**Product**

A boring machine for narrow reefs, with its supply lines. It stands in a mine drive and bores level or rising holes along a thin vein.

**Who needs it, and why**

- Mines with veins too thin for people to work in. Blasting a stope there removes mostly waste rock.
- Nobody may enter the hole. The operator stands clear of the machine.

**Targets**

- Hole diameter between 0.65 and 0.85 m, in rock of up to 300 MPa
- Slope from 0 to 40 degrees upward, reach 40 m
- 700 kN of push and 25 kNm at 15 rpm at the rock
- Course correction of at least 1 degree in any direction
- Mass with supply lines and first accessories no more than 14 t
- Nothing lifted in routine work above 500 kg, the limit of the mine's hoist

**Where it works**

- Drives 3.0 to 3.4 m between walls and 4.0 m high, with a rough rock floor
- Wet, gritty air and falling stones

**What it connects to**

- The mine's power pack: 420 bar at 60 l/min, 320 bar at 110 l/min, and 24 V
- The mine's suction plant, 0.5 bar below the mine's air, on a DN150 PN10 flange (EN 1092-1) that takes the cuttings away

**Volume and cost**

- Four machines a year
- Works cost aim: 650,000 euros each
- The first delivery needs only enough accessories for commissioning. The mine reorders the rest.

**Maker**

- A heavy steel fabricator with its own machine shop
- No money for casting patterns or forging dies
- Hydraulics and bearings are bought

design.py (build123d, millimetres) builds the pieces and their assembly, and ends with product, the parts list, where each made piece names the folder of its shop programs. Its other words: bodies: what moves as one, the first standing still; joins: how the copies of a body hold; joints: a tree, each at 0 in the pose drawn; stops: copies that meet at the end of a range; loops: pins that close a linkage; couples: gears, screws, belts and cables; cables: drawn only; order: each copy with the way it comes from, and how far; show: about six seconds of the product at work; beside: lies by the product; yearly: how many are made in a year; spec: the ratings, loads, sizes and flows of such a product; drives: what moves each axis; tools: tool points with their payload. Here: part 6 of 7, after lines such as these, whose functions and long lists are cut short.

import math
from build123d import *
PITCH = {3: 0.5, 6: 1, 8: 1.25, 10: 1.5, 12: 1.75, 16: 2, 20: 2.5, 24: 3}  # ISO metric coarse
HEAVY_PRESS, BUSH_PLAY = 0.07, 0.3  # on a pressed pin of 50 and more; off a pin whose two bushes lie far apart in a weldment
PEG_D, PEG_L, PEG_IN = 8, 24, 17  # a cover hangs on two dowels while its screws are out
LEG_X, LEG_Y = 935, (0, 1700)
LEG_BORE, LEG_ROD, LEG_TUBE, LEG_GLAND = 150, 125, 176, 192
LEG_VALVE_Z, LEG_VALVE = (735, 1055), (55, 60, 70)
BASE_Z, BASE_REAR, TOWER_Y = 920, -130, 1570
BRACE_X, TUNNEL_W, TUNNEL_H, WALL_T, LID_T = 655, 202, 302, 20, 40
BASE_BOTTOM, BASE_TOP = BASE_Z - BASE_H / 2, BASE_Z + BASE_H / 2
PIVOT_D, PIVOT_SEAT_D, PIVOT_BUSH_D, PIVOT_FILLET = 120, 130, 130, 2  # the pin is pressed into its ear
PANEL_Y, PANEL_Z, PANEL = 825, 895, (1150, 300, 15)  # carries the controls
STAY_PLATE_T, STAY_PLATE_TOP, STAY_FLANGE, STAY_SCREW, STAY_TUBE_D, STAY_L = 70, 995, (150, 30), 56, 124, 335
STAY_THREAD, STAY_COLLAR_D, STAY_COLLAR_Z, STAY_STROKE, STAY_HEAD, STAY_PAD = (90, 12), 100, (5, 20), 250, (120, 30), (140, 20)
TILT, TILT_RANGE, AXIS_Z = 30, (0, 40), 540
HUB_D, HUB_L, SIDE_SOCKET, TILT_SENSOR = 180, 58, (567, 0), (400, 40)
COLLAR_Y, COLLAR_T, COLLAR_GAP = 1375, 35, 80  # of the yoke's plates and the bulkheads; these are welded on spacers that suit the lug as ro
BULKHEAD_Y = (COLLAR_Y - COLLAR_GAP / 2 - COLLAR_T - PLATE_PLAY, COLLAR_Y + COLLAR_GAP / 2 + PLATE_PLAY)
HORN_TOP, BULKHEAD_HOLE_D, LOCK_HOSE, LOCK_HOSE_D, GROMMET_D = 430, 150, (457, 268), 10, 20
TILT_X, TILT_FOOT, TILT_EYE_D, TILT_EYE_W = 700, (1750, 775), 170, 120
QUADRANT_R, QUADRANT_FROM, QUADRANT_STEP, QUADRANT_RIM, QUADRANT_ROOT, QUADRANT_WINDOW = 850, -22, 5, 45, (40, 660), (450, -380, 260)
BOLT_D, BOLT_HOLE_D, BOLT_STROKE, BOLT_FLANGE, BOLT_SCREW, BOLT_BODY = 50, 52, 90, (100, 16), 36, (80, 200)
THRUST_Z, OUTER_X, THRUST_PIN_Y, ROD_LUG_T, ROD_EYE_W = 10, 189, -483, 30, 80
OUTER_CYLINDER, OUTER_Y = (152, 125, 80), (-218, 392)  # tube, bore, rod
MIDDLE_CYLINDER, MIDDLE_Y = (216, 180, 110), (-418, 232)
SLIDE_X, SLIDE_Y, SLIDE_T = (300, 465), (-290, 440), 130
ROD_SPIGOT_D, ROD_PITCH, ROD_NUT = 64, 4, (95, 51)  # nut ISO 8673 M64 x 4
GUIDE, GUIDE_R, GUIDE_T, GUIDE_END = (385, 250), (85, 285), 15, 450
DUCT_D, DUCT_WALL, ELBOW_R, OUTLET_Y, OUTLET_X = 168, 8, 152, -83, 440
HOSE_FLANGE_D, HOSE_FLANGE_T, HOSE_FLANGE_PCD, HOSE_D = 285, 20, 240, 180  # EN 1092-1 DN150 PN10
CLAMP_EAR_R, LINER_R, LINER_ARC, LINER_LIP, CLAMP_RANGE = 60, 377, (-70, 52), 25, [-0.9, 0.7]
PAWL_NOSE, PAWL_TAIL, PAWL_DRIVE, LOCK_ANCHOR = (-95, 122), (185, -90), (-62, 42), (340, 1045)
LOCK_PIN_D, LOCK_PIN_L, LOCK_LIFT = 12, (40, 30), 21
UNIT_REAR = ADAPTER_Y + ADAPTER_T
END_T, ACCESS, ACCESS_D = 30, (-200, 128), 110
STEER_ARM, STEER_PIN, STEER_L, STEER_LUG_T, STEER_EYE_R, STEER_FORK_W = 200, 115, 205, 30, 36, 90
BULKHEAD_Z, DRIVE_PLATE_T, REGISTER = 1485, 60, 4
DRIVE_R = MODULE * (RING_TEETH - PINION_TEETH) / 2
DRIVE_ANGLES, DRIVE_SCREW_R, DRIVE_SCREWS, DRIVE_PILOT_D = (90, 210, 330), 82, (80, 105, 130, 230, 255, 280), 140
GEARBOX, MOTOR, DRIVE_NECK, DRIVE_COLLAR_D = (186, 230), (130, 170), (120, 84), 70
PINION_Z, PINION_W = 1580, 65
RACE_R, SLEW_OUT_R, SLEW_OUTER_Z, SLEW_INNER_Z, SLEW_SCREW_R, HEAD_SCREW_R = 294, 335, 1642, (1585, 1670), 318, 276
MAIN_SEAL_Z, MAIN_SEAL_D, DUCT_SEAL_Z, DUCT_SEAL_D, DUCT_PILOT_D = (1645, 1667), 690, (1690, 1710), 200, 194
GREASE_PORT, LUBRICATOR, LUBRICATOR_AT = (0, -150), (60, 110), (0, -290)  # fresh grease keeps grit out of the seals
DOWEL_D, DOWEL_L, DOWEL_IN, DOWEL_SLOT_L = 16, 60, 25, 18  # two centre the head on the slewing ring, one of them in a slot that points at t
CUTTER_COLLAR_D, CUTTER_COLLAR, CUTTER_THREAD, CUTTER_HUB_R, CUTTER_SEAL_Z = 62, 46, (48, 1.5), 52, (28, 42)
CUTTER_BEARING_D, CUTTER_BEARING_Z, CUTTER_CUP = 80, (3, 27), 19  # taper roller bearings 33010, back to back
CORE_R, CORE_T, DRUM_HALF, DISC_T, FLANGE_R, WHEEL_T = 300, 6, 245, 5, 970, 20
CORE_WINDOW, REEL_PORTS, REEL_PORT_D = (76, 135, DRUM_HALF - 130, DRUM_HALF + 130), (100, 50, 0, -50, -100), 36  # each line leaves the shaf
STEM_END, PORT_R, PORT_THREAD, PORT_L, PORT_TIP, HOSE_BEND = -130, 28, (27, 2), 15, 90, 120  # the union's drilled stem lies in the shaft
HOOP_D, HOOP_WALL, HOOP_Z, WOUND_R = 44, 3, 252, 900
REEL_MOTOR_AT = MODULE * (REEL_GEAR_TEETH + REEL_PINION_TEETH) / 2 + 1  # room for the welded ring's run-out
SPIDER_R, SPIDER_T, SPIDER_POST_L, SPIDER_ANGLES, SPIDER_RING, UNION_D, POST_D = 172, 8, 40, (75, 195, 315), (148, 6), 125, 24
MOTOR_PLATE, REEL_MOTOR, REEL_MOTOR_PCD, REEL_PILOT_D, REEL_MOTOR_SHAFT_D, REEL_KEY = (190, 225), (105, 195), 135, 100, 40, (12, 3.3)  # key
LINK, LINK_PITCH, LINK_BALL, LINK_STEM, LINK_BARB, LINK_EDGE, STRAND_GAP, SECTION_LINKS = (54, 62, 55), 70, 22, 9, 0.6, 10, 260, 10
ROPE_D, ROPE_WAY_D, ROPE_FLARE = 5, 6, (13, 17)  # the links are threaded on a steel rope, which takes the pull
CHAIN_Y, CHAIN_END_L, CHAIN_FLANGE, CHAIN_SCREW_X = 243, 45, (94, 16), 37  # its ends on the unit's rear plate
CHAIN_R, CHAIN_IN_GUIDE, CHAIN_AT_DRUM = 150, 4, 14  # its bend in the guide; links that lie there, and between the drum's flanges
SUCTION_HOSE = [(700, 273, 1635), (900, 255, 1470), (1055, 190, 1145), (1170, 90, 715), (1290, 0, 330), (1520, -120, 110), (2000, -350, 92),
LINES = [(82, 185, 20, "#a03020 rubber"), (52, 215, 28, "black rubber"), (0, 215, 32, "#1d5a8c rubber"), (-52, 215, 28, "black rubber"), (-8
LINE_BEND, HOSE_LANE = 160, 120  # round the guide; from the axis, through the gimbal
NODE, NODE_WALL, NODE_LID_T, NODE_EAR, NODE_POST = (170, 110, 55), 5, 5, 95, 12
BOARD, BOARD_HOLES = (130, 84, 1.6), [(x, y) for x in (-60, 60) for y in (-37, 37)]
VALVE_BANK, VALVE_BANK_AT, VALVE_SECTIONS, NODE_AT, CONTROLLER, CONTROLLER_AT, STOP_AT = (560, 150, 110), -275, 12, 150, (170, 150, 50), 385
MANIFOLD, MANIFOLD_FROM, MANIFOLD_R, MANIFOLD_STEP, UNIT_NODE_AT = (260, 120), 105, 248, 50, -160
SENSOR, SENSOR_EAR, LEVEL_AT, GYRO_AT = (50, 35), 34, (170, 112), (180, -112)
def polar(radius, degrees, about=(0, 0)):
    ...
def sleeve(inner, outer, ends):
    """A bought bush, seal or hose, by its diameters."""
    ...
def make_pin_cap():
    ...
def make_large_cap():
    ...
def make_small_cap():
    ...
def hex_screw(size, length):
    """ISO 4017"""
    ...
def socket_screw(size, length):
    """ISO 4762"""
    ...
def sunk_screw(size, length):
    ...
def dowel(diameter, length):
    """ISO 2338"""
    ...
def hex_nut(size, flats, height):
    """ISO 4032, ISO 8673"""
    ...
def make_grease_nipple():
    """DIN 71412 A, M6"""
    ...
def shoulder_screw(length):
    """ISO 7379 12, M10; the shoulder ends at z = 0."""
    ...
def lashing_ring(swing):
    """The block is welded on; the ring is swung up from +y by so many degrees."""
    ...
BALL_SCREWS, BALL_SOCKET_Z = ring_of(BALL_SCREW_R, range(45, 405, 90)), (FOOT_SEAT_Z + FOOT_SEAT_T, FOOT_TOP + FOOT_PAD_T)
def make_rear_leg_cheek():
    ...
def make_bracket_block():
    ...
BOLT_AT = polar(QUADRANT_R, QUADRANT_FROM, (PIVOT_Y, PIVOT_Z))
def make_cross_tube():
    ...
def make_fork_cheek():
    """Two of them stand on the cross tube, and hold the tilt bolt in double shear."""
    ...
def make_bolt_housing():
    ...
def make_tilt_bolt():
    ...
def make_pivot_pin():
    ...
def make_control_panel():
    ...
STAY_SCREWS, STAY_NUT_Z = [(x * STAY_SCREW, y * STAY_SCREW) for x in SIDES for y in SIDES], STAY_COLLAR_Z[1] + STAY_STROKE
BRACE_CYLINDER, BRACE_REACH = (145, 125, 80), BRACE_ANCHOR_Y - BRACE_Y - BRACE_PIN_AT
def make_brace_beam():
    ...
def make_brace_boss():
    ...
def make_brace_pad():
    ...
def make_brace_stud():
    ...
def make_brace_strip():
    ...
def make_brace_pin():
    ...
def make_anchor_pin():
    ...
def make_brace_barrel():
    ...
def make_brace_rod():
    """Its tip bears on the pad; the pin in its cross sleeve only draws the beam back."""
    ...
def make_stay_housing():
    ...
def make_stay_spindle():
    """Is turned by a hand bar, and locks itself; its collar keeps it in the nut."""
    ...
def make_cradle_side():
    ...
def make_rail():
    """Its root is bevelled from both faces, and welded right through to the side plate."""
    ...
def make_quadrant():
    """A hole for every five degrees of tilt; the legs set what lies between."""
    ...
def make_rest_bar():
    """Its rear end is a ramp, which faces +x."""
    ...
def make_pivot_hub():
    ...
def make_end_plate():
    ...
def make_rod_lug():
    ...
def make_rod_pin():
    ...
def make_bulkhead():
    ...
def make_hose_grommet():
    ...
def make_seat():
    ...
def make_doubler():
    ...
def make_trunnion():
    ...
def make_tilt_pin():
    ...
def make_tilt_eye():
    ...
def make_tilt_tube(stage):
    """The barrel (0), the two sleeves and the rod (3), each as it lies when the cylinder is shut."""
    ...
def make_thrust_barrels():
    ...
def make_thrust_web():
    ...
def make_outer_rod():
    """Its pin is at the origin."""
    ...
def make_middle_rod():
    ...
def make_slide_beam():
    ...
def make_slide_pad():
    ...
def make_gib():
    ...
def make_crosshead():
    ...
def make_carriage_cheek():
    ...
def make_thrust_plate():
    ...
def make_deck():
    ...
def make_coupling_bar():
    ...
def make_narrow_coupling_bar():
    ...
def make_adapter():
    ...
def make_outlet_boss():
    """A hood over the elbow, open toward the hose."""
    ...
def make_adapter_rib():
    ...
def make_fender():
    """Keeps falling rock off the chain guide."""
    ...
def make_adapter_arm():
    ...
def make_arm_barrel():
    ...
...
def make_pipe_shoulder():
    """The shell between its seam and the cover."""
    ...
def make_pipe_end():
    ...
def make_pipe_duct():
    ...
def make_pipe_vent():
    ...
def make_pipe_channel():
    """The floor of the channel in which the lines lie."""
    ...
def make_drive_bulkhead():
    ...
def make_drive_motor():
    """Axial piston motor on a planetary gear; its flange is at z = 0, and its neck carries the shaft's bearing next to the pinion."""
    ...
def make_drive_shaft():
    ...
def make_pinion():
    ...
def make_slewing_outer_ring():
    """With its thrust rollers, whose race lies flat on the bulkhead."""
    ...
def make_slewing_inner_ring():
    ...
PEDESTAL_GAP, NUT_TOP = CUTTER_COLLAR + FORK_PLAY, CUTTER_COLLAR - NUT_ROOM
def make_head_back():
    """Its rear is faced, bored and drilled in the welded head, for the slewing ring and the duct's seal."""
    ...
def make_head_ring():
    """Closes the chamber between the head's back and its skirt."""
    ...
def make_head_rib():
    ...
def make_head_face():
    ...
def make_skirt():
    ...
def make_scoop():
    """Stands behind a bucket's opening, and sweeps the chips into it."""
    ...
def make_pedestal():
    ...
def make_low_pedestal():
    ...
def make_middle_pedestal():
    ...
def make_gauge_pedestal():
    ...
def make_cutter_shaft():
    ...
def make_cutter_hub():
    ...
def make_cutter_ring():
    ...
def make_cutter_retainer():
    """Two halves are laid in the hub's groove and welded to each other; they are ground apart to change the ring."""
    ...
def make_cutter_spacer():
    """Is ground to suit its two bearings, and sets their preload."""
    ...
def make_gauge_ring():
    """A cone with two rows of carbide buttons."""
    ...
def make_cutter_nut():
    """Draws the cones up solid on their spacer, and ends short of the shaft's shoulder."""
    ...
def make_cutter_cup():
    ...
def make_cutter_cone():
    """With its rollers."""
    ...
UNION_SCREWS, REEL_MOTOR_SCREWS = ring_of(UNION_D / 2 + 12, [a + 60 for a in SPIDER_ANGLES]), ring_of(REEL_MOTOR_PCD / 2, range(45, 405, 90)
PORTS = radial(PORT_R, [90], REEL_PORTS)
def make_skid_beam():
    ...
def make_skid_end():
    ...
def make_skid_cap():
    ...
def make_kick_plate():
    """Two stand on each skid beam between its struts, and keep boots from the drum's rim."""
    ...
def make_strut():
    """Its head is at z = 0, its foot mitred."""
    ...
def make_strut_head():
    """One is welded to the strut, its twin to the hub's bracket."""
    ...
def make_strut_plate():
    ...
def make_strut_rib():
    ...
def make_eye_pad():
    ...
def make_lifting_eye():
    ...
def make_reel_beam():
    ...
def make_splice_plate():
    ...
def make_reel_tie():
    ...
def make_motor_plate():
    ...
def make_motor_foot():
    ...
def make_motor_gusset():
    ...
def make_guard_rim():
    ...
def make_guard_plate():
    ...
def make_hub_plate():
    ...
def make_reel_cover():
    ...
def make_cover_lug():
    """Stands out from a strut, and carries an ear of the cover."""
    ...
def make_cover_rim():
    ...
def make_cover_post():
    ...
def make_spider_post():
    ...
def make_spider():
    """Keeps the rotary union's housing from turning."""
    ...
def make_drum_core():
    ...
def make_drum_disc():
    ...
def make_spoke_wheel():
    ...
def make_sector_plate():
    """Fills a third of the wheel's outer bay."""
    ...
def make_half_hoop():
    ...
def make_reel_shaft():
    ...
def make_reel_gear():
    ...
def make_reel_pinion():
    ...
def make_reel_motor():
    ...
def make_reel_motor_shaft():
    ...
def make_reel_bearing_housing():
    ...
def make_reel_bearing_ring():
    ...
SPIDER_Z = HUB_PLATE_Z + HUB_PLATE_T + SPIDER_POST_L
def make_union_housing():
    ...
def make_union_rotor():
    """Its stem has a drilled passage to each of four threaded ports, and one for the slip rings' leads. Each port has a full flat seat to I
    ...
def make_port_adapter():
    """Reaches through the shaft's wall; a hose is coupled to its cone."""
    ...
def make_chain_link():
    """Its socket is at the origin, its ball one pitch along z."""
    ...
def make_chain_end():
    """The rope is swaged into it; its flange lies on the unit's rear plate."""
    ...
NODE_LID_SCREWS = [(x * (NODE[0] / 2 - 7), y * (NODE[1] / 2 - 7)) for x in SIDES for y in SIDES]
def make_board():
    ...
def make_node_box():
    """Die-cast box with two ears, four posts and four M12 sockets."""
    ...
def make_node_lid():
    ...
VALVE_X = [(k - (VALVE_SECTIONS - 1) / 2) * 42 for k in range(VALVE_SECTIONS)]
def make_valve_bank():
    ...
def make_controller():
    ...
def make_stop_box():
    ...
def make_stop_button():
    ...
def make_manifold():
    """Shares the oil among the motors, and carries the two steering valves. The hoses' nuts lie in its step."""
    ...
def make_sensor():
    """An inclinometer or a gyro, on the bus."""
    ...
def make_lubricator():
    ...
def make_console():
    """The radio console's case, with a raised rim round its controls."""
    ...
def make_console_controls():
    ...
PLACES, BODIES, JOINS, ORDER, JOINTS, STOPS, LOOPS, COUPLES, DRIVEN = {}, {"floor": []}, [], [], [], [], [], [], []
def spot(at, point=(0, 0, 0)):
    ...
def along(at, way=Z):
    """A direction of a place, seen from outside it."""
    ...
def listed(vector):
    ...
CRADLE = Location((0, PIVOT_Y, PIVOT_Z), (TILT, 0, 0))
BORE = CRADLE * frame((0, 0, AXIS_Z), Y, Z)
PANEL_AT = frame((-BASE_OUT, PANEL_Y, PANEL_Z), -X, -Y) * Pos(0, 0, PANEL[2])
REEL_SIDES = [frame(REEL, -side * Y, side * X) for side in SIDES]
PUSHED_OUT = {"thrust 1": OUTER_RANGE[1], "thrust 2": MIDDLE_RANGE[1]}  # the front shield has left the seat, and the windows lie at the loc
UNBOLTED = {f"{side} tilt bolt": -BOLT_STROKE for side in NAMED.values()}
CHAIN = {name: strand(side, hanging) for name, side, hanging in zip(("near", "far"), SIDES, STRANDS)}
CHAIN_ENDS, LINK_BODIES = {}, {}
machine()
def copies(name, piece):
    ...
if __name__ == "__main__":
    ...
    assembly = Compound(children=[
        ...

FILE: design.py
        *copies("Rear leg cheek", make_rear_leg_cheek()),  # Rear leg cheek
        *copies("Bracket block", make_bracket_block()),  # Bracket block
        *copies("Cross tube", make_cross_tube()),  # Cross tube

        *copies("Fork cheek", make_fork_cheek()),  # Fork cheek
        *copies("Control panel", make_control_panel()),  # Control panel
        *copies("Lashing ring", lashing_ring(0)),  # Lashing ring
        *copies("Brace beam", make_brace_beam()),  # Brace beam
        *copies("Brace pad", make_brace_pad()),  # Brace pad
        *copies("Brace boss", make_brace_boss()),  # Brace boss
        *copies("Brace strip", make_brace_strip()),  # Brace strip
        *copies("Countersunk screw M8x20", sunk_screw(8, 20)),  # Countersunk screw M8x20
        *copies("Brace stud", make_brace_stud()),  # Brace stud
        *copies("Brace barrel", make_brace_barrel()),  # Brace barrel
        *copies("Brace rod", make_brace_rod()),  # Brace rod
        *copies("Brace pin", make_brace_pin()),  # Brace pin
        *copies("Anchor pin", make_anchor_pin()),  # Anchor pin
        *copies("Pin cap", make_pin_cap()),  # Pin cap
        *copies("Hex screw M12x30", hex_screw(12, 30)),  # Hex screw M12x30
        *copies("Bulkhead", make_bulkhead()),  # Bulkhead
        *copies("Seat", make_seat()),  # Seat
        *copies("Cradle side", make_cradle_side()),  # Cradle side
        *copies("Rail", make_rail()),  # Rail
        *copies("Quadrant", make_quadrant()),  # Quadrant
        *copies("Pivot hub", make_pivot_hub()),  # Pivot hub
        *copies("Doubler", make_doubler()),  # Doubler
        *copies("Trunnion", make_trunnion()),  # Trunnion
        *copies("Shelf foot", make_shelf_foot()),  # Shelf foot
        *copies("Shelf", make_shelf()),  # Shelf
        *copies("Rest bar", make_rest_bar()),  # Rest bar
        *copies("Crosshead", make_crosshead()),  # Crosshead
        *copies("Slide beam", make_slide_beam()),  # Slide beam
        *copies("Carriage cheek", make_carriage_cheek()),  # Carriage cheek
        *copies("Thrust plate", make_thrust_plate()),  # Thrust plate
        *copies("Deck", make_deck()),  # Deck
        *copies("Adapter", make_adapter()),  # Adapter
        *copies("Coupling bar", make_coupling_bar()),  # Coupling bar
        *copies("Narrow coupling bar", make_narrow_coupling_bar()),  # Narrow coupling bar
        *copies("Outlet boss", make_outlet_boss()),  # Outlet boss
        *copies("Adapter rib", make_adapter_rib()),  # Adapter rib
        *copies("Fender", make_fender()),  # Fender
        *copies("Adapter arm", make_adapter_arm()),  # Adapter arm
        *copies("Arm barrel", make_arm_barrel()),  # Arm barrel
        *copies("Guide plate", make_guide_plate()),  # Guide plate
        *copies("Guide shoe", make_guide_shoe()),  # Guide shoe
        *copies("Guide bar", make_guide_bar()),  # Guide bar
        *copies("Slide pad", make_slide_pad()),  # Slide pad
        *copies("Countersunk screw M10x35", sunk_screw(10, 35)),  # Countersunk screw M10x35
        *copies("Gib", make_gib()),  # Gib
        *copies("Countersunk screw M10x30", sunk_screw(10, 30)),  # Countersunk screw M10x30
        *copies("Grease nipple", make_grease_nipple()),  # Grease nipple
        *copies("Outer rod", make_outer_rod()),  # Outer rod
        *copies("Thrust barrels", make_thrust_barrels()),  # Thrust barrels
        *copies("Middle rod", make_middle_rod()),  # Middle rod
        *copies("Thrust web", make_thrust_web()),  # Thrust web
        *copies("Rod nut", hex_nut(ROD_SPIGOT_D, *ROD_NUT)),  # Rod nut
        *copies("End plate", make_end_plate()),  # End plate
        *copies("Rod lug", make_rod_lug()),  # Rod lug
        *copies("Socket screw M24x140", socket_screw(24, 140)),  # Socket screw M24x140
        *copies("Rod pin", make_rod_pin()),  # Rod pin
        *copies("Pivot bush", sleeve(PIVOT_D, PIVOT_BUSH_D + HEAVY_PRESS, (0, HUB_L))),  # Pivot bush
        *copies("Hose grommet", make_hose_grommet()),  # Hose grommet
        *copies("Pawl post", make_pawl_post()),  # Pawl post
        *copies("Pawl", make_pawl()),  # Pawl
        *copies("Lock barrel", make_lock_barrel()),  # Lock barrel
        *copies("Lock rod", make_lock_rod()),  # Lock rod
        *copies("Shoulder screw 12x30", shoulder_screw(30)),  # Shoulder screw 12x30
        *copies("Shoulder screw 12x40", shoulder_screw(40)),  # Shoulder screw 12x40
        *copies("Tilt barrel", make_tilt_tube(0)),  # Tilt barrel
        *copies("Tilt outer sleeve", make_tilt_tube(1)),  # Tilt outer sleeve
        *copies("Tilt inner sleeve", make_tilt_tube(2)),  # Tilt inner sleeve
        *copies("Tilt rod", make_tilt_tube(3)),  # Tilt rod
        *copies("Tilt eye", make_tilt_eye()),  # Tilt eye
        *copies("Large cap", make_large_cap()),  # Large cap
        *copies("Hex screw M20x45", hex_screw(20, 45)),  # Hex screw M20x45
        *copies("Inclinometer", make_sensor()),  # Inclinometer
        *copies("Socket screw M6x16", socket_screw(6, 16)),  # Socket screw M6x16
        *copies("Pivot pin", make_pivot_pin()),  # Pivot pin
        *copies("Countersunk screw M8x30", sunk_screw(8, 30)),  # Countersunk screw M8x30
        *copies("Tilt pin", make_tilt_pin()),  # Tilt pin
        *copies("Bolt housing", make_bolt_housing()),  # Bolt housing
        *copies("Tilt bolt", make_tilt_bolt()),  # Tilt bolt
        *copies("Stay housing", make_stay_housing()),  # Stay housing
        *copies("Stay spindle", make_stay_spindle()),  # Stay spindle
        *copies("Middle shell", make_middle_shell()),  # Middle shell
        *copies("Steering anchor", make_steering_anchor()),  # Steering anchor
        *copies("Shield frame", make_shield_frame()),  # Shield frame
        *copies("Spigot", make_spigot()),  # Spigot
        *copies("Front shell", make_front_shell()),  # Front shell
        *copies("Drive bulkhead", make_drive_bulkhead()),  # Drive bulkhead
        *copies("Nose ring", make_nose_ring()),  # Nose ring
        *copies("Front strip", make_front_strip()),  # Front strip
        *copies("Drive motor", make_drive_motor()),  # Drive motor
        *copies("Drive shaft", make_drive_shaft()),  # Drive shaft
        *copies("Socket screw M12x80", socket_screw(12, 80)),  # Socket screw M12x80
        *copies("Pinion", make_pinion()),  # Pinion
        *copies("Gimbal ring", make_gimbal_ring()),  # Gimbal ring
        *copies("Steering lug", make_steering_lug()),  # Steering lug
        *copies("Steering barrel", make_steering_barrel()),  # Steering barrel
        *copies("Steering rod", make_steering_rod()),  # Steering rod
        *copies("Steering pin", make_steering_pin()),  # Steering pin
        *copies("Small cap", make_small_cap()),  # Small cap
        *copies("Hex screw M8x20", hex_screw(8, 20)),  # Hex screw M8x20
        *copies("Gimbal pin", make_gimbal_pin()),  # Gimbal pin
        *copies("Gimbal lug", make_gimbal_lug()),  # Gimbal lug
        *copies("Gimbal bush", make_gimbal_bush()),  # Gimbal bush
        *copies("Rear shell", make_rear_shell()),  # Rear shell
        *copies("Unit rear plate", make_unit_rear_plate()),  # Unit rear plate
        *copies("Latch", make_latch()),  # Latch
        *copies("Narrow latch", make_narrow_latch()),  # Narrow latch
        *copies("Rear duct", make_rear_duct()),  # Rear duct
        *copies("Gate", make_gate()),  # Gate
        *copies("Gate keeper", make_gate_keeper()),  # Gate keeper
        *copies("Duct gasket", make_duct_gasket()),  # Duct gasket
        *copies("Rear strip", make_rear_strip()),  # Rear strip
        *copies("Manifold", make_manifold()),  # Manifold
        *copies("Socket screw M10x80", socket_screw(10, 80)),  # Socket screw M10x80
        *copies("Node box", make_node_box()),  # Node box
        *copies("Board", make_board()),  # Board
        *copies("Socket screw M3x8", socket_screw(3, 8)),  # Socket screw M3x8
        *copies("Node lid", make_node_lid()),  # Node lid
        *copies("Gyro", make_sensor()),  # Gyro
        *copies("Lubricator", make_lubricator()),  # Lubricator
        *copies("Dowel 8x24", dowel(PEG_D, PEG_L)),  # Dowel 8x24
        *copies("Hatch", make_hatch()),  # Hatch
        *copies("Chain end", make_chain_end()),  # Chain end
        *copies("Socket screw M10x30", socket_screw(10, 30)),  # Socket screw M10x30
        *copies("Socket screw M20x90", socket_screw(20, 90)),  # Socket screw M20x90
        *copies("Shield seal", make_shield_seal()),  # Shield seal
        *copies("Seam ring", make_seam_ring()),  # Seam ring
        *copies("Front duct", make_front_duct()),  # Front duct
        *copies("Duct nose", make_duct_nose()),  # Duct nose
        *copies("Duct sleeve", make_duct_sleeve()),  # Duct sleeve
        *copies("Socket screw M8x25", socket_screw(8, 25)),  # Socket screw M8x25
        *copies("Slewing outer ring", make_slewing_outer_ring()),  # Slewing outer ring
        *copies("Slewing inner ring", make_slewing_inner_ring()),  # Slewing inner ring
        *copies("Socket screw M16x80", socket_screw(16, 80)),  # Socket screw M16x80
        *copies("Socket screw M16x110", socket_screw(16, 110)),  # Socket screw M16x110
        *copies("Main seal", sleeve(2 * RACE_R - 1, MAIN_SEAL_D + 0.5, MAIN_SEAL_Z)),  # Main seal
        *copies("Dowel 16x60", dowel(DOWEL_D, DOWEL_L)),  # Dowel 16x60
        *copies("Head back", make_head_back()),  # Head back
        *copies("Head ring", make_head_ring()),  # Head ring
        *copies("Head rib", make_head_rib()),  # Head rib
        *copies("Head face", make_head_face()),  # Head face
        *copies("Skirt", make_skirt()),  # Skirt
        *copies("Scoop", make_scoop()),  # Scoop
        *copies("Pedestal", make_pedestal()),  # Pedestal
        *copies("Low pedestal", make_low_pedestal()),  # Low pedestal
        *copies("Middle pedestal", make_middle_pedestal()),  # Middle pedestal
        *copies("Gauge pedestal", make_gauge_pedestal()),  # Gauge pedestal
        *copies("Duct seal", sleeve(DUCT_D - 1, DUCT_SEAL_D + 0.4, DUCT_SEAL_Z)),  # Duct seal
        *copies("Socket screw M20x80", socket_screw(20, 80)),  # Socket screw M20x80
        *copies("Cutter hub", make_cutter_hub()),  # Cutter hub
        *copies("Cutter ring", make_cutter_ring()),  # Cutter ring
        *copies("Cutter retainer", make_cutter_retainer()),  # Cutter retainer
        *copies("Cutter spacer", make_cutter_spacer()),  # Cutter spacer
        *copies("Cutter cup", make_cutter_cup()),  # Cutter cup
        *copies("Cutter cone", make_cutter_cone()),  # Cutter cone
        *copies("Cutter seal", sleeve(CUTTER_COLLAR_D - 0.6, CUTTER_BEARING_D + 0.3, CUTTER_SEAL_Z)),  # Cutter seal
        *copies("Cutter shaft", make_cutter_shaft()),  # Cutter shaft
        *copies("Cutter nut", make_cutter_nut()),  # Cutter nut
        *copies("Socket screw M12x55", socket_screw(12, 55)),  # Socket screw M12x55
        *copies("Gauge ring", make_gauge_ring()),  # Gauge ring
        *copies("Elbow", make_elbow()),  # Elbow
        *copies("Outlet leg", make_outlet_leg()),  # Outlet leg
        *copies("Duct flange", make_duct_flange()),  # Duct flange
        *copies("Outlet stub", make_outlet_stub()),  # Outlet stub
        *copies("Hose flange", make_hose_flange()),  # Hose flange
        *copies("Yoke plate", make_yoke_plate()),  # Yoke plate
        *copies("Yoke lug", make_yoke_lug()),  # Yoke lug
        *copies("Yoke liner", make_yoke_liner()),  # Yoke liner
        *copies("Yoke cover", make_yoke_cover()),  # Yoke cover
        *copies("Hinge pin", make_hinge_pin()),  # Hinge pin
        *copies("Clamp barrel", make_clamp_barrel()),  # Clamp barrel
        *copies("Clamp rod", make_clamp_rod()),  # Clamp rod
        *copies("Strap", make_strap()),  # Strap
        *copies("Clamp pin", make_clamp_pin()),  # Clamp pin
        *copies("Valve bank", make_valve_bank()),  # Valve bank
        *copies("Hex screw M10x30", hex_screw(10, 30)),  # Hex screw M10x30
        *copies("Controller", make_controller()),  # Controller
        *copies("Stop box", make_stop_box()),  # Stop box
        *copies("Stop button", make_stop_button()),  # Stop button
        *copies("Skid beam", make_skid_beam()),  # Skid beam
        *copies("Skid end", make_skid_end()),  # Skid end
        *copies("Skid cap", make_skid_cap()),  # Skid cap
        *copies("Kick plate", make_kick_plate()),  # Kick plate
        *copies("Strut", make_strut()),  # Strut
        *copies("Strut head", make_strut_head()),  # Strut head
        *copies("Hex screw M12x55", hex_screw(12, 55)),  # Hex screw M12x55
        *copies("Nut M12", hex_nut(12, 18, 10.8)),  # Nut M12
        *copies("Strut plate", make_strut_plate()),  # Strut plate
        *copies("Strut rib", make_strut_rib()),  # Strut rib
        *copies("Cover lug", make_cover_lug()),  # Cover lug
        *copies("Eye pad", make_eye_pad()),  # Eye pad
        *copies("Lifting eye", make_lifting_eye()),  # Lifting eye
        *copies("Raised lashing ring", lashing_ring(85)),  # Raised lashing ring
        *copies("Reel beam", make_reel_beam()),  # Reel beam
        *copies("Reel tie", make_reel_tie()),  # Reel tie
        *copies("Splice plate", make_splice_plate()),  # Splice plate
        *copies("Motor foot", make_motor_foot()),  # Motor foot
        *copies("Motor plate", make_motor_plate()),  # Motor plate
        *copies("Motor gusset", make_motor_gusset()),  # Motor gusset
        *copies("Guard plate", make_guard_plate()),  # Guard plate
        *copies("Guard rim", make_guard_rim()),  # Guard rim
        *copies("Hex screw M12x35", hex_screw(12, 35)),  # Hex screw M12x35
        *copies("Reel motor", make_reel_motor()),  # Reel motor
        *copies("Reel motor shaft", make_reel_motor_shaft()),  # Reel motor shaft
        *copies("Reel pinion", make_reel_pinion()),  # Reel pinion
        *copies("Drum core", make_drum_core()),  # Drum core
        *copies("Drum disc", make_drum_disc()),  # Drum disc
        *copies("Spoke wheel", make_spoke_wheel()),  # Spoke wheel
        *copies("Sector plate", make_sector_plate()),  # Sector plate
        *copies("Half hoop", make_half_hoop()),  # Half hoop
        *copies("Reel shaft", make_reel_shaft()),  # Reel shaft
        *copies("Reel gear", make_reel_gear()),  # Reel gear
        *copies("Hub plate", make_hub_plate()),  # Hub plate
        *copies("Reel bearing housing", make_reel_bearing_housing()),  # Reel bearing housing
        *copies("Reel bearing ring", make_reel_bearing_ring()),  # Reel bearing ring
        *copies("Hex screw M16x40", hex_screw(16, 40)),  # Hex screw M16x40
        *copies("Hex screw M16x35", hex_screw(16, 35)),  # Hex screw M16x35
        *copies("Cover post", make_cover_post()),  # Cover post
        *copies("Reel cover", make_reel_cover()),  # Reel cover
        *copies("Cover rim", make_cover_rim()),  # Cover rim
        *copies("Hex screw M10x40", hex_screw(10, 40)),  # Hex screw M10x40
        *copies("Union housing", make_union_housing()),  # Union housing
        *copies("Union rotor", make_union_rotor()),  # Union rotor
        *copies("Port adapter", make_port_adapter()),  # Port adapter
        *copies("Spider post", make_spider_post()),  # Spider post
        *copies("Spider", make_spider()),  # Spider
        *copies("Hex screw M10x65", hex_screw(10, 65)),  # Hex screw M10x65
        *copies("Wound lines", sleeve(2 * (CORE_R + CORE_T), 2 * WOUND_R, (5 - DRUM_HALF, DRUM_HALF - 5))),  # Wound lines
        *copies("Chain link", make_chain_link()),  # Chain link
        *copies("Pipe shell", make_pipe_shell()),  # Pipe shell
        *copies("Pipe shoulder", make_pipe_shoulder()),  # Pipe shoulder
        *copies("Pipe channel", make_pipe_channel()),  # Pipe channel
        *copies("Pipe end", make_pipe_end()),  # Pipe end
        *copies("Bar block", make_bar_block()),  # Bar block
        *copies("Pipe duct", make_pipe_duct()),  # Pipe duct
        *copies("Pipe vent", make_pipe_vent()),  # Pipe vent
        *copies("Pipe strip", make_pipe_strip()),  # Pipe strip
        *copies("Pipe cover", make_pipe_cover()),  # Pipe cover
        *copies("Countersunk screw M10x25", sunk_screw(10, 25)),  # Countersunk screw M10x25
        *copies("Console", make_console()),  # Console
        *copies("Console controls", make_console_controls()),  # Console controls
    ])


GREY, WHITE, RED, GREEN, BLACK = "#cfcfcf paint", "white paint", "#e0140f paint", "#14801e paint", "black paint"
CREAM, HOSE = "#efeadb plastic", "black rubber"
S355, ALLOY, WEAR = "structural steel S355", "alloy steel 42CrMo4", "wear steel 450 HB"


def made(material, finish, names):
    return {name: {"folder": name.lower().replace(" ", "_"), "material": material, "finish": finish} for name in names.split(", ")}


def bought(what, material, *parts):
    """A unit and its parts, each (name, finish, grams) with its threads if it has any."""
    return {name: {"bought": what, "material": material, "finish": finish, "grams": grams, **({"threads": threads[0]} if threads else {})} for name, finish, grams, *threads in parts}


def threads(size, start, end, spots=((0, 0),), male=False, pitch=None):
    return [{"male": male, "d": size, "pitch": pitch or PITCH[size], "from": [x, y, start], "to": [x, y, end]} for x, y in spots]


STANDARDS = {"Hex screw": "ISO4017", "Socket screw": "ISO4762", "Countersunk screw": "ISO10642", "Nut": "ISO4032", "Dowel": "ISO2338"}
NUT_THREAD = {"size": CUTTER_THREAD[0], "pitch": CUTTER_THREAD[1]}
STAY_TRAPEZOID = {"size": STAY_THREAD[0], "pitch": STAY_THREAD[1]}
ROD_THREAD = {"size": ROD_SPIGOT_D, "pitch": ROD_PITCH}
PORT_THREADS = [{"male": False, "d": PORT_THREAD[0], "pitch": PORT_THREAD[1], "from": spot(at), "to": spot(at, (0, 0, -PORT_L - 4))} for at in PORTS[:-1]]

PIECES = {
    **made(S355, GREY, "Ski, Foot rib, Foot seat, Foot tie, Bolt post, Foot apron, Foot gusset, Foot top, Foot pad"),
    **made(S355, GREY, "Base rear plate, Beam wall, Beam floor, Beam lid, Pivot ear, Tower wall, Tower inner side, Tower outer side, Stay plate, Tower socket, Front leg cheek, Rear leg cheek, Bracket block, Cross tube, Fork cheek, Control panel"),
    **made(S355, GREY, "Brace beam, Brace pad, Brace boss"),
    **made(S355, GREY, "Bulkhead, Seat, Cradle side, Rail, Quadrant, Rest bar, Pivot hub, Doubler, Trunnion, Shelf foot, Shelf, End plate, Rod lug"),
    **made(S355, GREY, "Crosshead, Slide beam, Carriage cheek, Thrust plate, Deck, Adapter, Outlet boss, Adapter rib, Fender, Adapter arm, Arm barrel, Guide plate, Guide shoe, Guide bar"),
    **made(S355, GREY, "Yoke plate, Yoke lug, Yoke liner, Yoke cover, Strap"),
    **made(S355, GREEN, "Outlet leg, Outlet stub, Duct flange, Hose flange"),
    **made(S355, WHITE, "Rear shell, Hatch, Middle shell, Front shell, Nose ring, Unit rear plate, Shield frame, Spigot, Drive bulkhead, Rear duct, Front duct, Gimbal ring, Gimbal lug, Steering lug, Steering anchor"),
    **made(S355, WHITE, "Pipe shell, Pipe shoulder, Pipe cover, Coupling bar, Narrow coupling bar, Pipe channel, Pipe end, Pipe duct, Pipe vent, Gate keeper"),
    **made(S355, BLACK, "Latch, Narrow latch, Bar block"),
    **made(S355, RED, "Head back, Head ring, Head rib, Head face, Skirt, Pedestal, Low pedestal, Middle pedestal, Gauge pedestal"),
    **made(WEAR, RED, "Rear strip, Front strip, Pipe strip"),
    **made(WEAR, BLACK, "Scoop, Gate"),
    **made("steel C45", WHITE, "Duct nose"),
    **made(S355, GREY, "Skid beam, Skid end, Strut, Strut head, Strut plate, Strut rib, Lifting eye, Reel beam, Reel tie, Splice plate, Motor plate, Guard plate, Guard rim, Hub plate, Reel cover, Cover rim, Cover post, Spider, Spider post"),
    **made(S355, GREY, "Skid cap, Kick plate, Cover lug, Eye pad, Motor foot, Motor gusset"),
    **made(S355, GREY, "Drum core, Drum disc, Spoke wheel, Sector plate, Reel shaft, Reel gear"),
    **made(S355, WHITE, "Half hoop"),
    **made(S355, BLACK, "Cutter retainer"),
    **made(S355, "zinc steel", "Pin cap, Large cap, Small cap"),
    **made(ALLOY, "zinc steel", "Brace pin, Anchor pin, Rod pin, Tilt pin, Hinge pin, Clamp pin, Steering pin, Gimbal pin, Pawl post"),
    **made(ALLOY, WHITE, "Pawl"),
    **made(ALLOY, "blackened steel", "Pivot pin, Brace stud, Cutter hub, Cutter shaft, Cutter spacer, Cutter nut, Reel pinion"),
    **made("case-hardening steel 16MnCr5", "steel", "Pinion"),
    **made("phosphor bronze", "#a8955a bronze", "Brace strip"),
    **made("phosphor bronze", "bronze", "Slide pad, Gib"),
    **{name: {"bought": f"{standard} {name.split()[-1]}"} for name in PLACES for kind, standard in STANDARDS.items() if name.startswith(kind)},
    **{f"Shoulder screw 12x{length}": {"bought": f"shoulder screw 12 x {length}, M10, ISO 7379, 12.9", "material": "steel", "finish": "blackened steel", "threads": threads(10, 0, -16, male=True)} for length in LOCK_PIN_L},
    **bought("weld-on lashing ring 8 t", S355, ("Lashing ring", RED, 1800)),
    **bought("weld-on lashing ring 8 t, with a spring that holds it up", S355, ("Raised lashing ring", RED, 1800)),
    **bought("weld elbow 90 degrees DN150, EN 10253, short radius", S355, ("Elbow", GREEN, 7500)),
    **bought("hydraulic support cylinder 150/125 x 450, 320 bar, with check valves, pressure sensors, keyed saddles and ball foot", "steel", ("Leg barrel", RED, 70_000), ("Leg valve", "#6a6a6a steel", 3700), ("Leg rod", "#4a4a4a steel", 62_000), ("Leg socket", "#4a4a4a steel", 6400, threads(12, BALL_SOCKET_Z[0], BALL_SOCKET_Z[0] + 24, BALL_SCREWS))),
    **bought("hydraulic cylinder 125/80 x 700, 320 bar, with check valves, pressure sensor and stroke transducer", "steel", ("Brace barrel", RED, 55_000), ("Brace rod", "chrome", 65_000)),
    **bought("shoring screw jack 600 kN, Tr90 x 12, stroke 250, with foot flange and swivel pad", "steel", ("Stay housing", GREY, 14_000, threads(start=STAY_L, end=STAY_NUT_Z, **STAY_TRAPEZOID)), ("Stay spindle", "#4a4a4a steel", 21_000, threads(start=STAY_COLLAR_Z[1], end=STAY_L, male=True, **STAY_TRAPEZOID))),
    **bought("double-acting telescopic hydraulic cylinder, three stages 104/86/68, stroke 830, 320 bar, with counterbalance valves", "steel", ("Tilt barrel", RED, 9200), ("Tilt eye", "#858585 steel", 15_000), ("Tilt outer sleeve", "chrome", 7900), ("Tilt inner sleeve", "chrome", 6400), ("Tilt rod", "chrome", 20_000)),
    **bought("hydraulic locking cylinder 58/50 x 90, whose rod is the bolt, 160 bar, with check valves and end switches", "steel", ("Bolt housing", BLACK, 5000), ("Tilt bolt", "chrome", 3400)),
    **bought("hydraulic cylinder pack, 2 x 125/80 x 470 and 180/110 x 495, 420 bar, with stroke transducers and load-holding valves", "steel", ("Thrust barrels", RED, 142_000), ("Thrust web", WHITE, 11_000), ("Outer rod", "#a0a0a0 steel", 39_000), ("Middle rod", "#a0a0a0 steel", 59_000, threads(start=SLIDE_Y[1] + ROD_NUT[1] + 2 * ROD_PITCH, end=SLIDE_Y[1] - 2 * ROD_PITCH, male=True, **ROD_THREAD))),
    **bought("hexagon nut M64 x 4, ISO 8673, class 8", "steel", ("Rod nut", "blackened steel", 1900, threads(start=0, end=ROD_NUT[1], **ROD_THREAD))),
    **bought("grease nipple M6, DIN 71412 A", "steel", ("Grease nipple", "zinc steel", 3, threads(6, 0, -5.5, male=True, pitch=1))),
    **bought("hydraulic cylinder 63/36 x 45, 320 bar, with check valves", "steel", ("Clamp barrel", RED, 7000), ("Clamp rod", "#a0a0a0 steel", 5500)),
    **bought("hydraulic cylinder 25/16 x 41, 160 bar, with check valves and end switch", "steel", ("Lock barrel", BLACK, 400), ("Lock rod", "chrome", 200)),
    **bought("hydraulic steering cylinder 90/45 x 12, 320 bar, with stroke transducer and check valves", "steel", ("Steering barrel", RED, 5400), ("Steering rod", "chrome", 3300)),
    **bought("hydraulic axial piston motor 32 cm3, 320 bar, with planetary gearbox 15:1, splined shaft and speed pickup", "steel", ("Drive motor", BLACK, 64_000, threads(12, 0, -30, DRIVE_HOLES)), ("Drive shaft", "steel", 5600, threads(12, PINION_Z - BULKHEAD_Z + PINION_W - 1, PINION_Z - BULKHEAD_Z + PINION_W - 31))),
    **bought("roller and ball combination slewing ring bearing 670 x 490 x 129, 54 thrust rollers 25 x 30, 82 inner teeth, module 6", "steel", ("Slewing outer ring", "steel", 77_000), ("Slewing inner ring", "steel", 45_000, threads(20, SLEW_INNER_Z[1], SLEW_INNER_Z[1] - 45, HEAD_SCREWS))),
    **bought("taper roller bearing 50 x 80 x 24, 33010", "steel", ("Cutter cup", "steel", 150), ("Cutter cone", "steel", 300)),
    **bought("disc cutter ring 160 x 105 x 34, forged hot-work steel 1.2344, 56 HRC", "steel", ("Cutter ring", "blackened steel", 2200)),
    **bought("cutter ring 210 with carbide buttons", "steel", ("Gauge ring", "#b0b0b0 steel", 11_500)),
    **bought("flange bearing, bore 100, four holes", "cast iron", ("Reel bearing housing", GREY, 9000), ("Reel bearing ring", "steel", 1600)),
    **bought("hydraulic orbital motor 160 cm3, 200 bar, with spring brake", "steel", ("Reel motor", GREY, 13_000), ("Reel motor shaft", "steel", 1700)),
    **bought("rotary union with a drilled stem, four passages, 320 bar, with six slip rings", "steel", ("Union housing", GREY, 9000, threads(8, SPIDER_Z, SPIDER_Z - 16, UNION_SCREWS)), ("Union rotor", "steel", 17_000, PORT_THREADS)),
    **bought("long port adapter M27 x 2 with elastomer seal ring, ISO 9974, to 24 degree cone 20S, 400 bar", "steel", ("Port adapter", "zinc steel", 350, threads(PORT_THREAD[0], 0, -PORT_L, male=True, pitch=PORT_THREAD[1]))),
    **bought("maintenance-free bush 120 x 130, cut to 58, filament-wound with PTFE liner, 140 MPa", "phenolic laminate", ("Pivot bush", "#3c3c3c plastic", 220)),
    **bought("flanged maintenance-free bush 90 x 100 x 50, filament-wound with PTFE liner, 140 MPa", "phenolic laminate", ("Gimbal bush", "#3c3c3c plastic", 170)),
    **bought("metal face seal 62 x 80 x 14, a cassette with rubber seats", "rubber NBR", ("Cutter seal", "black rubber", 130)),
    **bought("shaft seal 168 x 200 x 20", "rubber NBR", ("Duct seal", "black rubber", 300)),
    **bought("cassette shaft seal 588 x 690 x 22", "rubber NBR", ("Main seal", "black rubber", 3500)),
    **bought("articulation seal ring 662 x 682 x 46", "rubber NBR", ("Shield seal", "black rubber", 1200)),
    **bought("wiper ring 682 x 718 x 20", "rubber NBR", ("Seam ring", "#dcdcdc rubber", 1000)),
    **bought("rubber coupling sleeve DN150", "rubber NR", ("Duct sleeve", "black rubber", 2000)),
    **bought("slit hose grommet 10 x 20 x 35", "rubber NBR", ("Hose grommet", "black rubber", 12)),
    **bought("flat gasket 152 x 168 x 8", "rubber NBR", ("Duct gasket", "black rubber", 40)),
    **bought("41.7 m of energy chain with four hoses and a signal cable, on the drum", "PA6-GF30", ("Wound lines", CREAM, 626_000)),
    **bought("energy chain with ball-jointed links on a steel rope, pitch 70", "PA6-GF30", ("Chain link", CREAM, 180)),
    **bought("ball end fitting, swaged on a steel rope of 5 mm", "steel", ("Chain end", "zinc steel", 750)),
    **bought("hydraulic valve bank, twelve sections with bus actuators and port relief valves, 24 V, 420 bar", "steel", ("Valve bank", BLACK, 70_000)),
    **bought("hydraulic manifold with two steering valves, 24 V 1.2 A, 320 bar", "steel", ("Manifold", "zinc steel", 26_000)),
    **bought("safety controller with radio receiver, 24 V 12 W", "aluminium A380", ("Controller", BLACK, 1500)),
    **bought("two-axis inclinometer with CAN bus, 24 V 1 W", "aluminium A380", ("Inclinometer", BLACK, 200)),
    **bought("gyro with pitch and roll sensors and CAN bus, 24 V 3 W", "aluminium A380", ("Gyro", BLACK, 250)),
    **bought("spring-fed grease lubricator 200 cm3, M10", "steel", ("Lubricator", "zinc steel", 600, threads(10, 0, -14, male=True))),
    **bought("emergency stop button in its box, two channels, 24 V 6 A", "PC", ("Stop box", "yellow plastic", 180), ("Stop button", "red plastic", 40)),
    **bought("die-cast box 170 x 110 x 60, IP67, with four M12 sockets", "aluminium A380", ("Node box", GREY, 650, threads(3, NODE_POST, NODE_POST - 8, BOARD_HOLES) + threads(6, NODE[2], NODE[2] - 16, NODE_LID_SCREWS)), ("Node lid", GREY, 250)),
    **bought("radio console with two joysticks and stop button", "PA6-GF30", ("Console", "#e0b000 plastic", 3200), ("Console controls", "#3c3c3c plastic", 800)),
    "Board": {"folder": "board", "material": "FR4", "finish": "green"},
}
PIECES["Cutter nut"]["threads"] = threads(start=CUTTER_BEARING_Z[1], end=NUT_TOP, **NUT_THREAD)
PIECES["Cutter shaft"]["threads"] = threads(start=CUTTER_COLLAR - 0.5, end=CUTTER_BEARING_Z[1], male=True, **NUT_THREAD)


def cable(diameter, finish, *runs):
    """Each run is (body, place, points); the cable passes its points in a smooth line."""
    stations = []
    for body, point in ((body, Vector(spot(at, point))) for body, at, *points in runs for point in points):
        if stations and stations[-1][0] == body and diameter < 30 and (run := point - stations[-1][1]).length > 300:  # clipped on, and straight
            stations += [(body, point - run + 80 * run.normalized()), (body, point - 80 * run.normalized())]
        stations.append((body, point))
    ways = [(b - a).normalized() for (_, a), (_, b) in zip(stations, stations[1:])]
    return {"d": diameter, "finish": finish, "through": [[body, listed(point), listed((before + after).normalized())] for (body, point), before, after in zip(stations, ways[:1] + ways, ways + ways[-1:])]}


def hanging_link(share):
    return CHAIN_IN_GUIDE + round(share * (len(CHAIN["near"]) - 1 - CHAIN_IN_GUIDE))


def between_strands(share, offset):
    """A point between the two strands, and the body that carries it."""
    k, far = hanging_link(share), CHAIN["far"]
    near = CHAIN["near"][k].position
    other = min((place.position for place in far), key=lambda p: (p - near).length)
    return LINK_BODIES["near"][k], WORLD, tuple((near + other) / 2 + (near - other) * (offset / STRAND_GAP))


def stay(share):
    """A cross bar of the chain."""
    k = hanging_link(share)
    near = CHAIN["near"][k].position
    j = min(range(len(CHAIN["far"])), key=lambda j: (CHAIN["far"][j].position - near).length)
    return cable(26, CREAM, *((LINK_BODIES[name][i], CHAIN[name][i], (-LINK[0] / 2 - 13, 0, 14)) for name, i in (("near", k), ("far", j))))

def rope(name):
    """Runs through every link of a strand."""
    places, bodies = CHAIN[name], LINK_BODIES[name]
    through = [[body, spot(place, (0, 0, z)), listed(along(place))] for body, place in zip(bodies[1:], places[1:]) for z in (8, LINK_PITCH - 8)]
    return {"d": ROPE_D, "finish": "steel", "through": [[bodies[0], spot(places[0], (0, 0, CHAIN_FLANGE[1])), listed(along(places[0]))], *through]}


def chain_line(offset, y, diameter, finish, source=None):
    """From the manifold's step, or from another source in the unit, round the guide and along the chain."""
    low = GUIDE[1] - CHAIN_R
    bend = [polar(LINE_BEND, a, (y + LINE_BEND, low + LINE_BEND)) for a in (180, 210, 240, 270)]
    guided = ("carriage", CRADLE, *((*at, AXIS_Z + offset) for at in (*bend, (GUIDE_END + 10, low))))
    return cable(diameter, finish, ("carriage", BORE, *(source or [(offset, y, UNIT_REAR + END_T + MANIFOLD_STEP)])), guided, *(between_strands(k / 24, offset) for k in range(1, 25)))


def drum_line(z, diameter, finish, start):
    """From its port in the union's stem, through the core's window, to the first turn."""
    bend = [polar(HOSE_BEND, a, (-HOSE_BEND, 175)) for a in (0, 20, 45, 68, 76)]
    return cable(diameter, finish, ("drum", REEL_SIDES[0], *((*at, z) for at in ((0, start), *bend))))


def from_valve(section, *runs):
    """A twin hose from a section of the valve bank, down and under the base."""
    x = VALVE_BANK_AT + VALVE_X[section]
    return cable(16, HOSE, ("base", PANEL_AT, (x, -VALVE_BANK[1] / 2, 60), (x, -150, 60), (x, -195 - 17 * (section % 3), 20)), *runs)


def to_leg(section, side, y, *way):
    port = LEG_X + LEG_TUBE / 2 + 25
    return from_valve(section, ("base", WORLD, *way, (side * (LEG_X + 40), y + 125 * (1 if y < PANEL_Y else -1), 640), (side * port, y + 30 * (1 if y < PANEL_Y else -1), 645), (side * port, y, LEG_VALVE_Z[0] - LEG_VALVE[2] / 2)))


def to_cradle(section, x, *runs):
    """Under the left beam, behind the quadrant, and up under the pivot."""
    return from_valve(section, ("base", WORLD, (-720, 800, 690), (-580, 620, 690), (x - 50, 590, 740), (x, 610, 860)), ("cradle", CRADLE, (x, -20, -215)), *runs)


def to_motor(angle, turn, x):
    """From the manifold's face, round the duct and through the gimbal, to a motor's port."""
    port, end = (x, MANIFOLD_FROM + 25), (angle if angle < 270 else angle - 360) + turn
    start = math.degrees(math.atan2(port[1], x))
    lane = [(*polar(HOSE_LANE, start + (end - start) * k / 4), 490 + 65 * k) for k in range(5)]
    rear = ("carriage", BORE, (*port, UNIT_REAR + END_T + MANIFOLD[1]), *lane)
    return cable(22, HOSE, rear, ("front shield", BORE, (*polar(HOSE_LANE, end), 860), (*polar(DRIVE_R - 10, end), 1000), (*polar(DRIVE_R, angle + turn * 0.7), BULKHEAD_Z - GEARBOX[1] - MOTOR[1])))


def to_reel(beside_it):
    """Across under the base, along the floor behind the suction hose, and up behind the stand's beam."""
    floor = [(900, 470, 90), (1100, 420, 12), (1380, 290, 12), (1500, 70, 12), (2000, -225, 12), (2480, -220, 12), (2690, 130, 14)]
    stand = [(2780, 250, 80), (2900, 272, 106), (3200, 272, 112), (3450, 272, 270), (3570, 266, 345)]
    under = ("base", WORLD, *((x, y + beside_it, z) for x, y, z in [(-720, 700, 670), (-560, 520, 680), (480, 520, 680), (760, 500, 480)]))
    return under, ("floor", WORLD, *((x, y + beside_it, z) for x, y, z in floor), *((x, y, z + beside_it) for x, y, z in stand))


WORLD, UNDER = Location(), BASE_BOTTOM - 30
PANEL_PORTS = NODE[0] / 2 + 12

# Supply. The power pack is left out: its lines end at the valve bank, the controller and the reel's rotary union.
# Oil, 420 bar, 60 l/min: valve bank. A twin hose runs from a section, behind port relief valves, to each thrust stage (420 bar, 160 drawing back), each leg, the braces, the tilt and the clamp (320 bar),
# the tilt bolts (160 bar), the string locks (30 bar) and the reel's motor (160 bar, which also lifts its brake). An adjustable relief on that section keeps the chain's pull under 7 kN, paying out or winding in.
# Oil, 320 bar, 110 l/min, from a reversing pump: rotary union, chain, manifold; two hoses to each drive motor, a twin hose to each steering cylinder.
# 24 V, 10 A: controller, then base node, whose relay feeds the valve bank's bus actuators (4 A) only while the stop button's loop is shut. The button's second channel, or the console's by radio, makes the controller unload the pumps.
# 24 V, 5 A, the bus and the relay's switched 24 V, in one cable: base node (J11, fused 7 A; J5; J3), slip rings, chain, unit node. There the switched core feeds the coil of the unit's relay (J2), so the stop button cuts the steering too.
# The unit node's four drivers feed the steering coils (1.2 A each); its inputs read the speed pickup and the steering transducers. Each node's sensor supply and stop loop are fused 1 A.
# The gyro in the unit, the inclinometers on base and cradle, stroke transducers and end switches report on the bus; check valves hold every cylinder when the supply is cut.
# The controller keeps the feed under 35 kN, which can't lift a foot, until the operator has confirmed that a hollow jack pulled each rock bolt to 63 kN, the legs, in diagonal pairs, have each pulled 150 kN on these bolts, and both braces hold their pressure short of their ends.
# It stops the feed when a brace loses its pressure, or the base pitches by 0.2 degrees.
CABLES = [
    cable(HOSE_D, "#1c1c1c rubber", ("carriage", CRADLE, (OUTLET_X + HOSE_FLANGE_T, OUTLET_Y, AXIS_Z), (OUTLET_X + 90, OUTLET_Y, AXIS_Z)), ("carriage", WORLD, SUCTION_HOSE[0]), ("floor", WORLD, *SUCTION_HOSE[2:])),
    *(chain_line(*line) for line in LINES[:-1]),
    chain_line(*LINES[-1], [(-PANEL_PORTS, UNIT_NODE_AT + 24, 313), (-112, UNIT_NODE_AT + 25, 313), (-145, -110, 313), (-148, -30, 315), (-162, 120, 315), (-150, 172, 315), (-112, 185, 308)]),
    *(drum_line(z, d, finish, PORT_TIP if z != REEL_PORTS[-1] else PORT_R) for z, (_, _, d, finish) in zip(REEL_PORTS, LINES)),
    *(rope(name) for name in CHAIN),
    *(stay(share) for share in (0.28, 0.48, 0.71)),
    to_leg(0, -1, LEG_Y[1], (-850, 1430, 670)),
    to_leg(1, 1, LEG_Y[1], (-650, 1450, UNDER), (-400, 1600, UNDER), (600, 1600, UNDER), (830, 1560, 680)),
    to_leg(9, -1, LEG_Y[0], (-800, 700, UNDER), (-800, 300, UNDER)),
    to_leg(8, 1, LEG_Y[0], (-700, 750, UNDER), (-680, 100, UNDER), (-450, -90, UNDER), (450, -90, UNDER), (760, 110, UNDER)),
    *(from_valve(2, ("base", WORLD, *way, (s * BRACE_X, 1330, 760), (s * BRACE_X, 1350, BASE_Z - BRACE_CYLINDER[0] / 2))) for s, way in ((-1, [(-700, 1280, 680)]), (1, [(-620, 1400, 670), (-380, 1570, UNDER), (400, 1570, UNDER), (610, 1400, 680)]))),
    *(from_valve(3, ("base", WORLD, *way, (s * TILT_X, 1720, 670), (s * TILT_X, TILT_FOOT[0], TILT_FOOT[1] - 45))) for s, way in ((-1, [(-730, 1400, 660)]), (1, [(-640, 1450, 660), (-400, 1640, UNDER), (450, 1640, UNDER)]))),
    to_cradle(4, -250, ("cradle", CRADLE, (-215, -250, -190), (-OUTER_X, -385, -110), (-OUTER_X, -400, THRUST_Z - OUTER_CYLINDER[2] / 2))) | {"d": 22},
    to_cradle(5, -120, ("thrust pack", CRADLE, (-40, -200, -200), (0, -330, -160), (0, -350, THRUST_Z - MIDDLE_CYLINDER[0] / 2))) | {"d": 22},
    to_cradle(6, -400, ("cradle", CRADLE, (-402, 200, -140), (-402, 1200, -140), (-350, COLLAR_Y, -145), (330, COLLAR_Y, -140), (440, COLLAR_Y, 0), (440, COLLAR_Y, 450)), ("clamp barrel", CRADLE, (425, COLLAR_Y, 590), (441, COLLAR_Y, 616))),
    *(to_cradle(7, -375, ("cradle", CRADLE, (-382, 200, -140), (-382, 1230, -140), (-382, COLLAR_Y - 20, -140), *way, (s * LOCK_HOSE[0], COLLAR_Y + 10, 180), (s * LOCK_HOSE[0], BULKHEAD_Y[0] + 50, LOCK_HOSE[1]), (s * LOCK_HOSE[0], BULKHEAD_Y[0] + COLLAR_T, LOCK_HOSE[1]), (s * LOCK_HOSE[0], 1290, LOCK_HOSE[1]), (s * LOCK_HOSE[0], 1130, LOCK_HOSE[1]), (s * 420, 1085, LOCK_HOSE[1]), (s * (LOCK_ANCHOR[0] + 17), 1080, LOCK_HOSE[1]))) | {"d": LOCK_HOSE_D}
      for s, way in ((-1, [(-450, COLLAR_Y + 20, -60)]), (1, [(-320, COLLAR_Y + 22, -150), (350, COLLAR_Y + 22, -150), (LOCK_HOSE[0], COLLAR_Y + 22, -20)]))),
    *(from_valve(10, ("base", WORLD, (-760, 1200, 690), (-620, 1450, 665), (-400, 1530, 685), *way, (s * 285, 1470, 760), (s * 280, BOLT_AT[0], BOLT_AT[1] - BOLT_BODY[0] / 2))) | {"d": 12} for s, way in ((-1, []), (1, [(200, 1530, 685)]))),
    from_valve(11, *to_reel(0), ("floor", REEL_SIDES[0], (-130, -680, 370), (-100, -REEL_MOTOR_AT - 8, 415), (5 - REEL_MOTOR[0] / 2, -REEL_MOTOR_AT, 420))),
    *(to_motor(angle, turn, x) for angle, ports in zip(DRIVE_ANGLES, ((14, -14), (-42, -70), (70, 42))) for turn, x in zip((-7, 7), ports)),
    cable(8, HOSE, ("carriage", BORE, (*LUBRICATOR_AT, UNIT_REAR + END_T + LUBRICATOR[1]), (0, -275, 425), (0, -160, 480), (0, -HOSE_LANE, 580), (0, -HOSE_LANE, 740)), ("front shield", BORE, (0, -HOSE_LANE, 960), (*GREASE_PORT, 1200), (*GREASE_PORT, BULKHEAD_Z))),
    cable(12, HOSE, ("carriage", BORE, (-MANIFOLD[0] / 2, 140, 350), (-185, 135, 375), (-STEER_ARM, 100, 428), (-STEER_ARM, STEER_CYLINDER[0] / 2, 440))),
    cable(12, HOSE, ("carriage", BORE, (MANIFOLD[0] / 2, 130, 350), (165, 70, 420), (130, -50, 520), (45, -125, 620), (30, -128, 720)), ("front shield", BORE, (60, -140, 820), (85, -190, 880), (STEER_CYLINDER[0] / 2, -STEER_ARM, 900))),
    cable(8, HOSE, ("carriage", BORE, (PANEL_PORTS, UNIT_NODE_AT + 24, 313), (135, -115, 320), (135, 0, 400), (140, 120, 430), (115, 180, 432), (78, MANIFOLD_FROM + 83, 430))),
    cable(6, HOSE, ("carriage", BORE, (PANEL_PORTS, UNIT_NODE_AT - 24, 313), (140, -184, 312), (174, -168, 306), (GYRO_AT[0], GYRO_AT[1] - SENSOR[0] / 2, 302))),
    cable(8, HOSE, ("carriage", BORE, (-PANEL_PORTS, UNIT_NODE_AT - 24, 313), (-130, -180, 340), (-70, -135, 520), (-35, -128, 670)), ("front shield", BORE, (-45, -125, 830), (-120, -130, 1010), (*polar(DRIVE_R, 220), BULKHEAD_Z - GEARBOX[1] - MOTOR[1]))),
    cable(10, HOSE, ("base", PANEL_AT, (NODE_AT - PANEL_PORTS, 24, 36), (10, 40, 42), (VALVE_BANK_AT + VALVE_X[-1] + 60, 95, 60), (VALVE_BANK_AT + VALVE_X[-1] + 20, 100, 60))),
    cable(10, HOSE, ("base", PANEL_AT, (NODE_AT + PANEL_PORTS, 24, 36), (CONTROLLER_AT - CONTROLLER[0] / 2, 24, 36))),
    cable(8, HOSE, ("base", PANEL_AT, (NODE_AT + PANEL_PORTS, -24, 36), (280, -50, 36), (320, -100, 30), (460, -100, 30), (485, -45, 30), (STOP_AT - 34, -20, 30))),
    cable(8, HOSE, ("base", PANEL_AT, (CONTROLLER_AT + CONTROLLER[0] / 2, 20, 30), (STOP_AT - 34, 20, 30))),
    cable(6, HOSE, ("base", PANEL_AT, (LEVEL_AT[0] + SENSOR[0] / 2, LEVEL_AT[1], 24), (300, LEVEL_AT[1], 24), (335, 104, 25), (342, CONTROLLER[1] / 2, 25))),
    cable(6, HOSE, ("cradle", CRADLE, (-525, TILT_SENSOR[0], TILT_SENSOR[1] - SENSOR[0] / 2), (-525, 360, -70), (-525, 150, -125)), ("base", WORLD, (-525, 680, 980), (-522, 660, 740), (-560, 640, 695), (-760, 520, 700)), ("base", PANEL_AT, (CONTROLLER_AT, -165, 25), (CONTROLLER_AT, -CONTROLLER[1] / 2, 25))),
    cable(10, HOSE, ("base", PANEL_AT, (NODE_AT - PANEL_PORTS, -24, 36), (24, -50, 36), (30, -165, 30)), *to_reel(15),
          ("floor", REEL_SIDES[0], (-135, -640, 345), (-105, -545, 354), (-40, -470, 354), (0, -380, 354), (0, -195, 354), (0, -165, 357), (0, -130, 372), (0, -UNION_D / 2 - 24, 377))),
]

LEGS, BRACES, STAYS = [f"leg {k}" for k in range(1, 5)], ["right brace", "left brace"], ["right stay", "left stay"]
SET_UP = {**dict.fromkeys(LEGS, 45), **dict.fromkeys(BRACES, 250), **dict.fromkeys(STAYS, 1080)}
AIMED = {**SET_UP, "tilt": QUADRANT_STEP, "clamp": CLAMP_RANGE[0], **dict.fromkeys(UNBOLTED, 0)}
PUSHED = {**AIMED, **PUSHED_OUT}
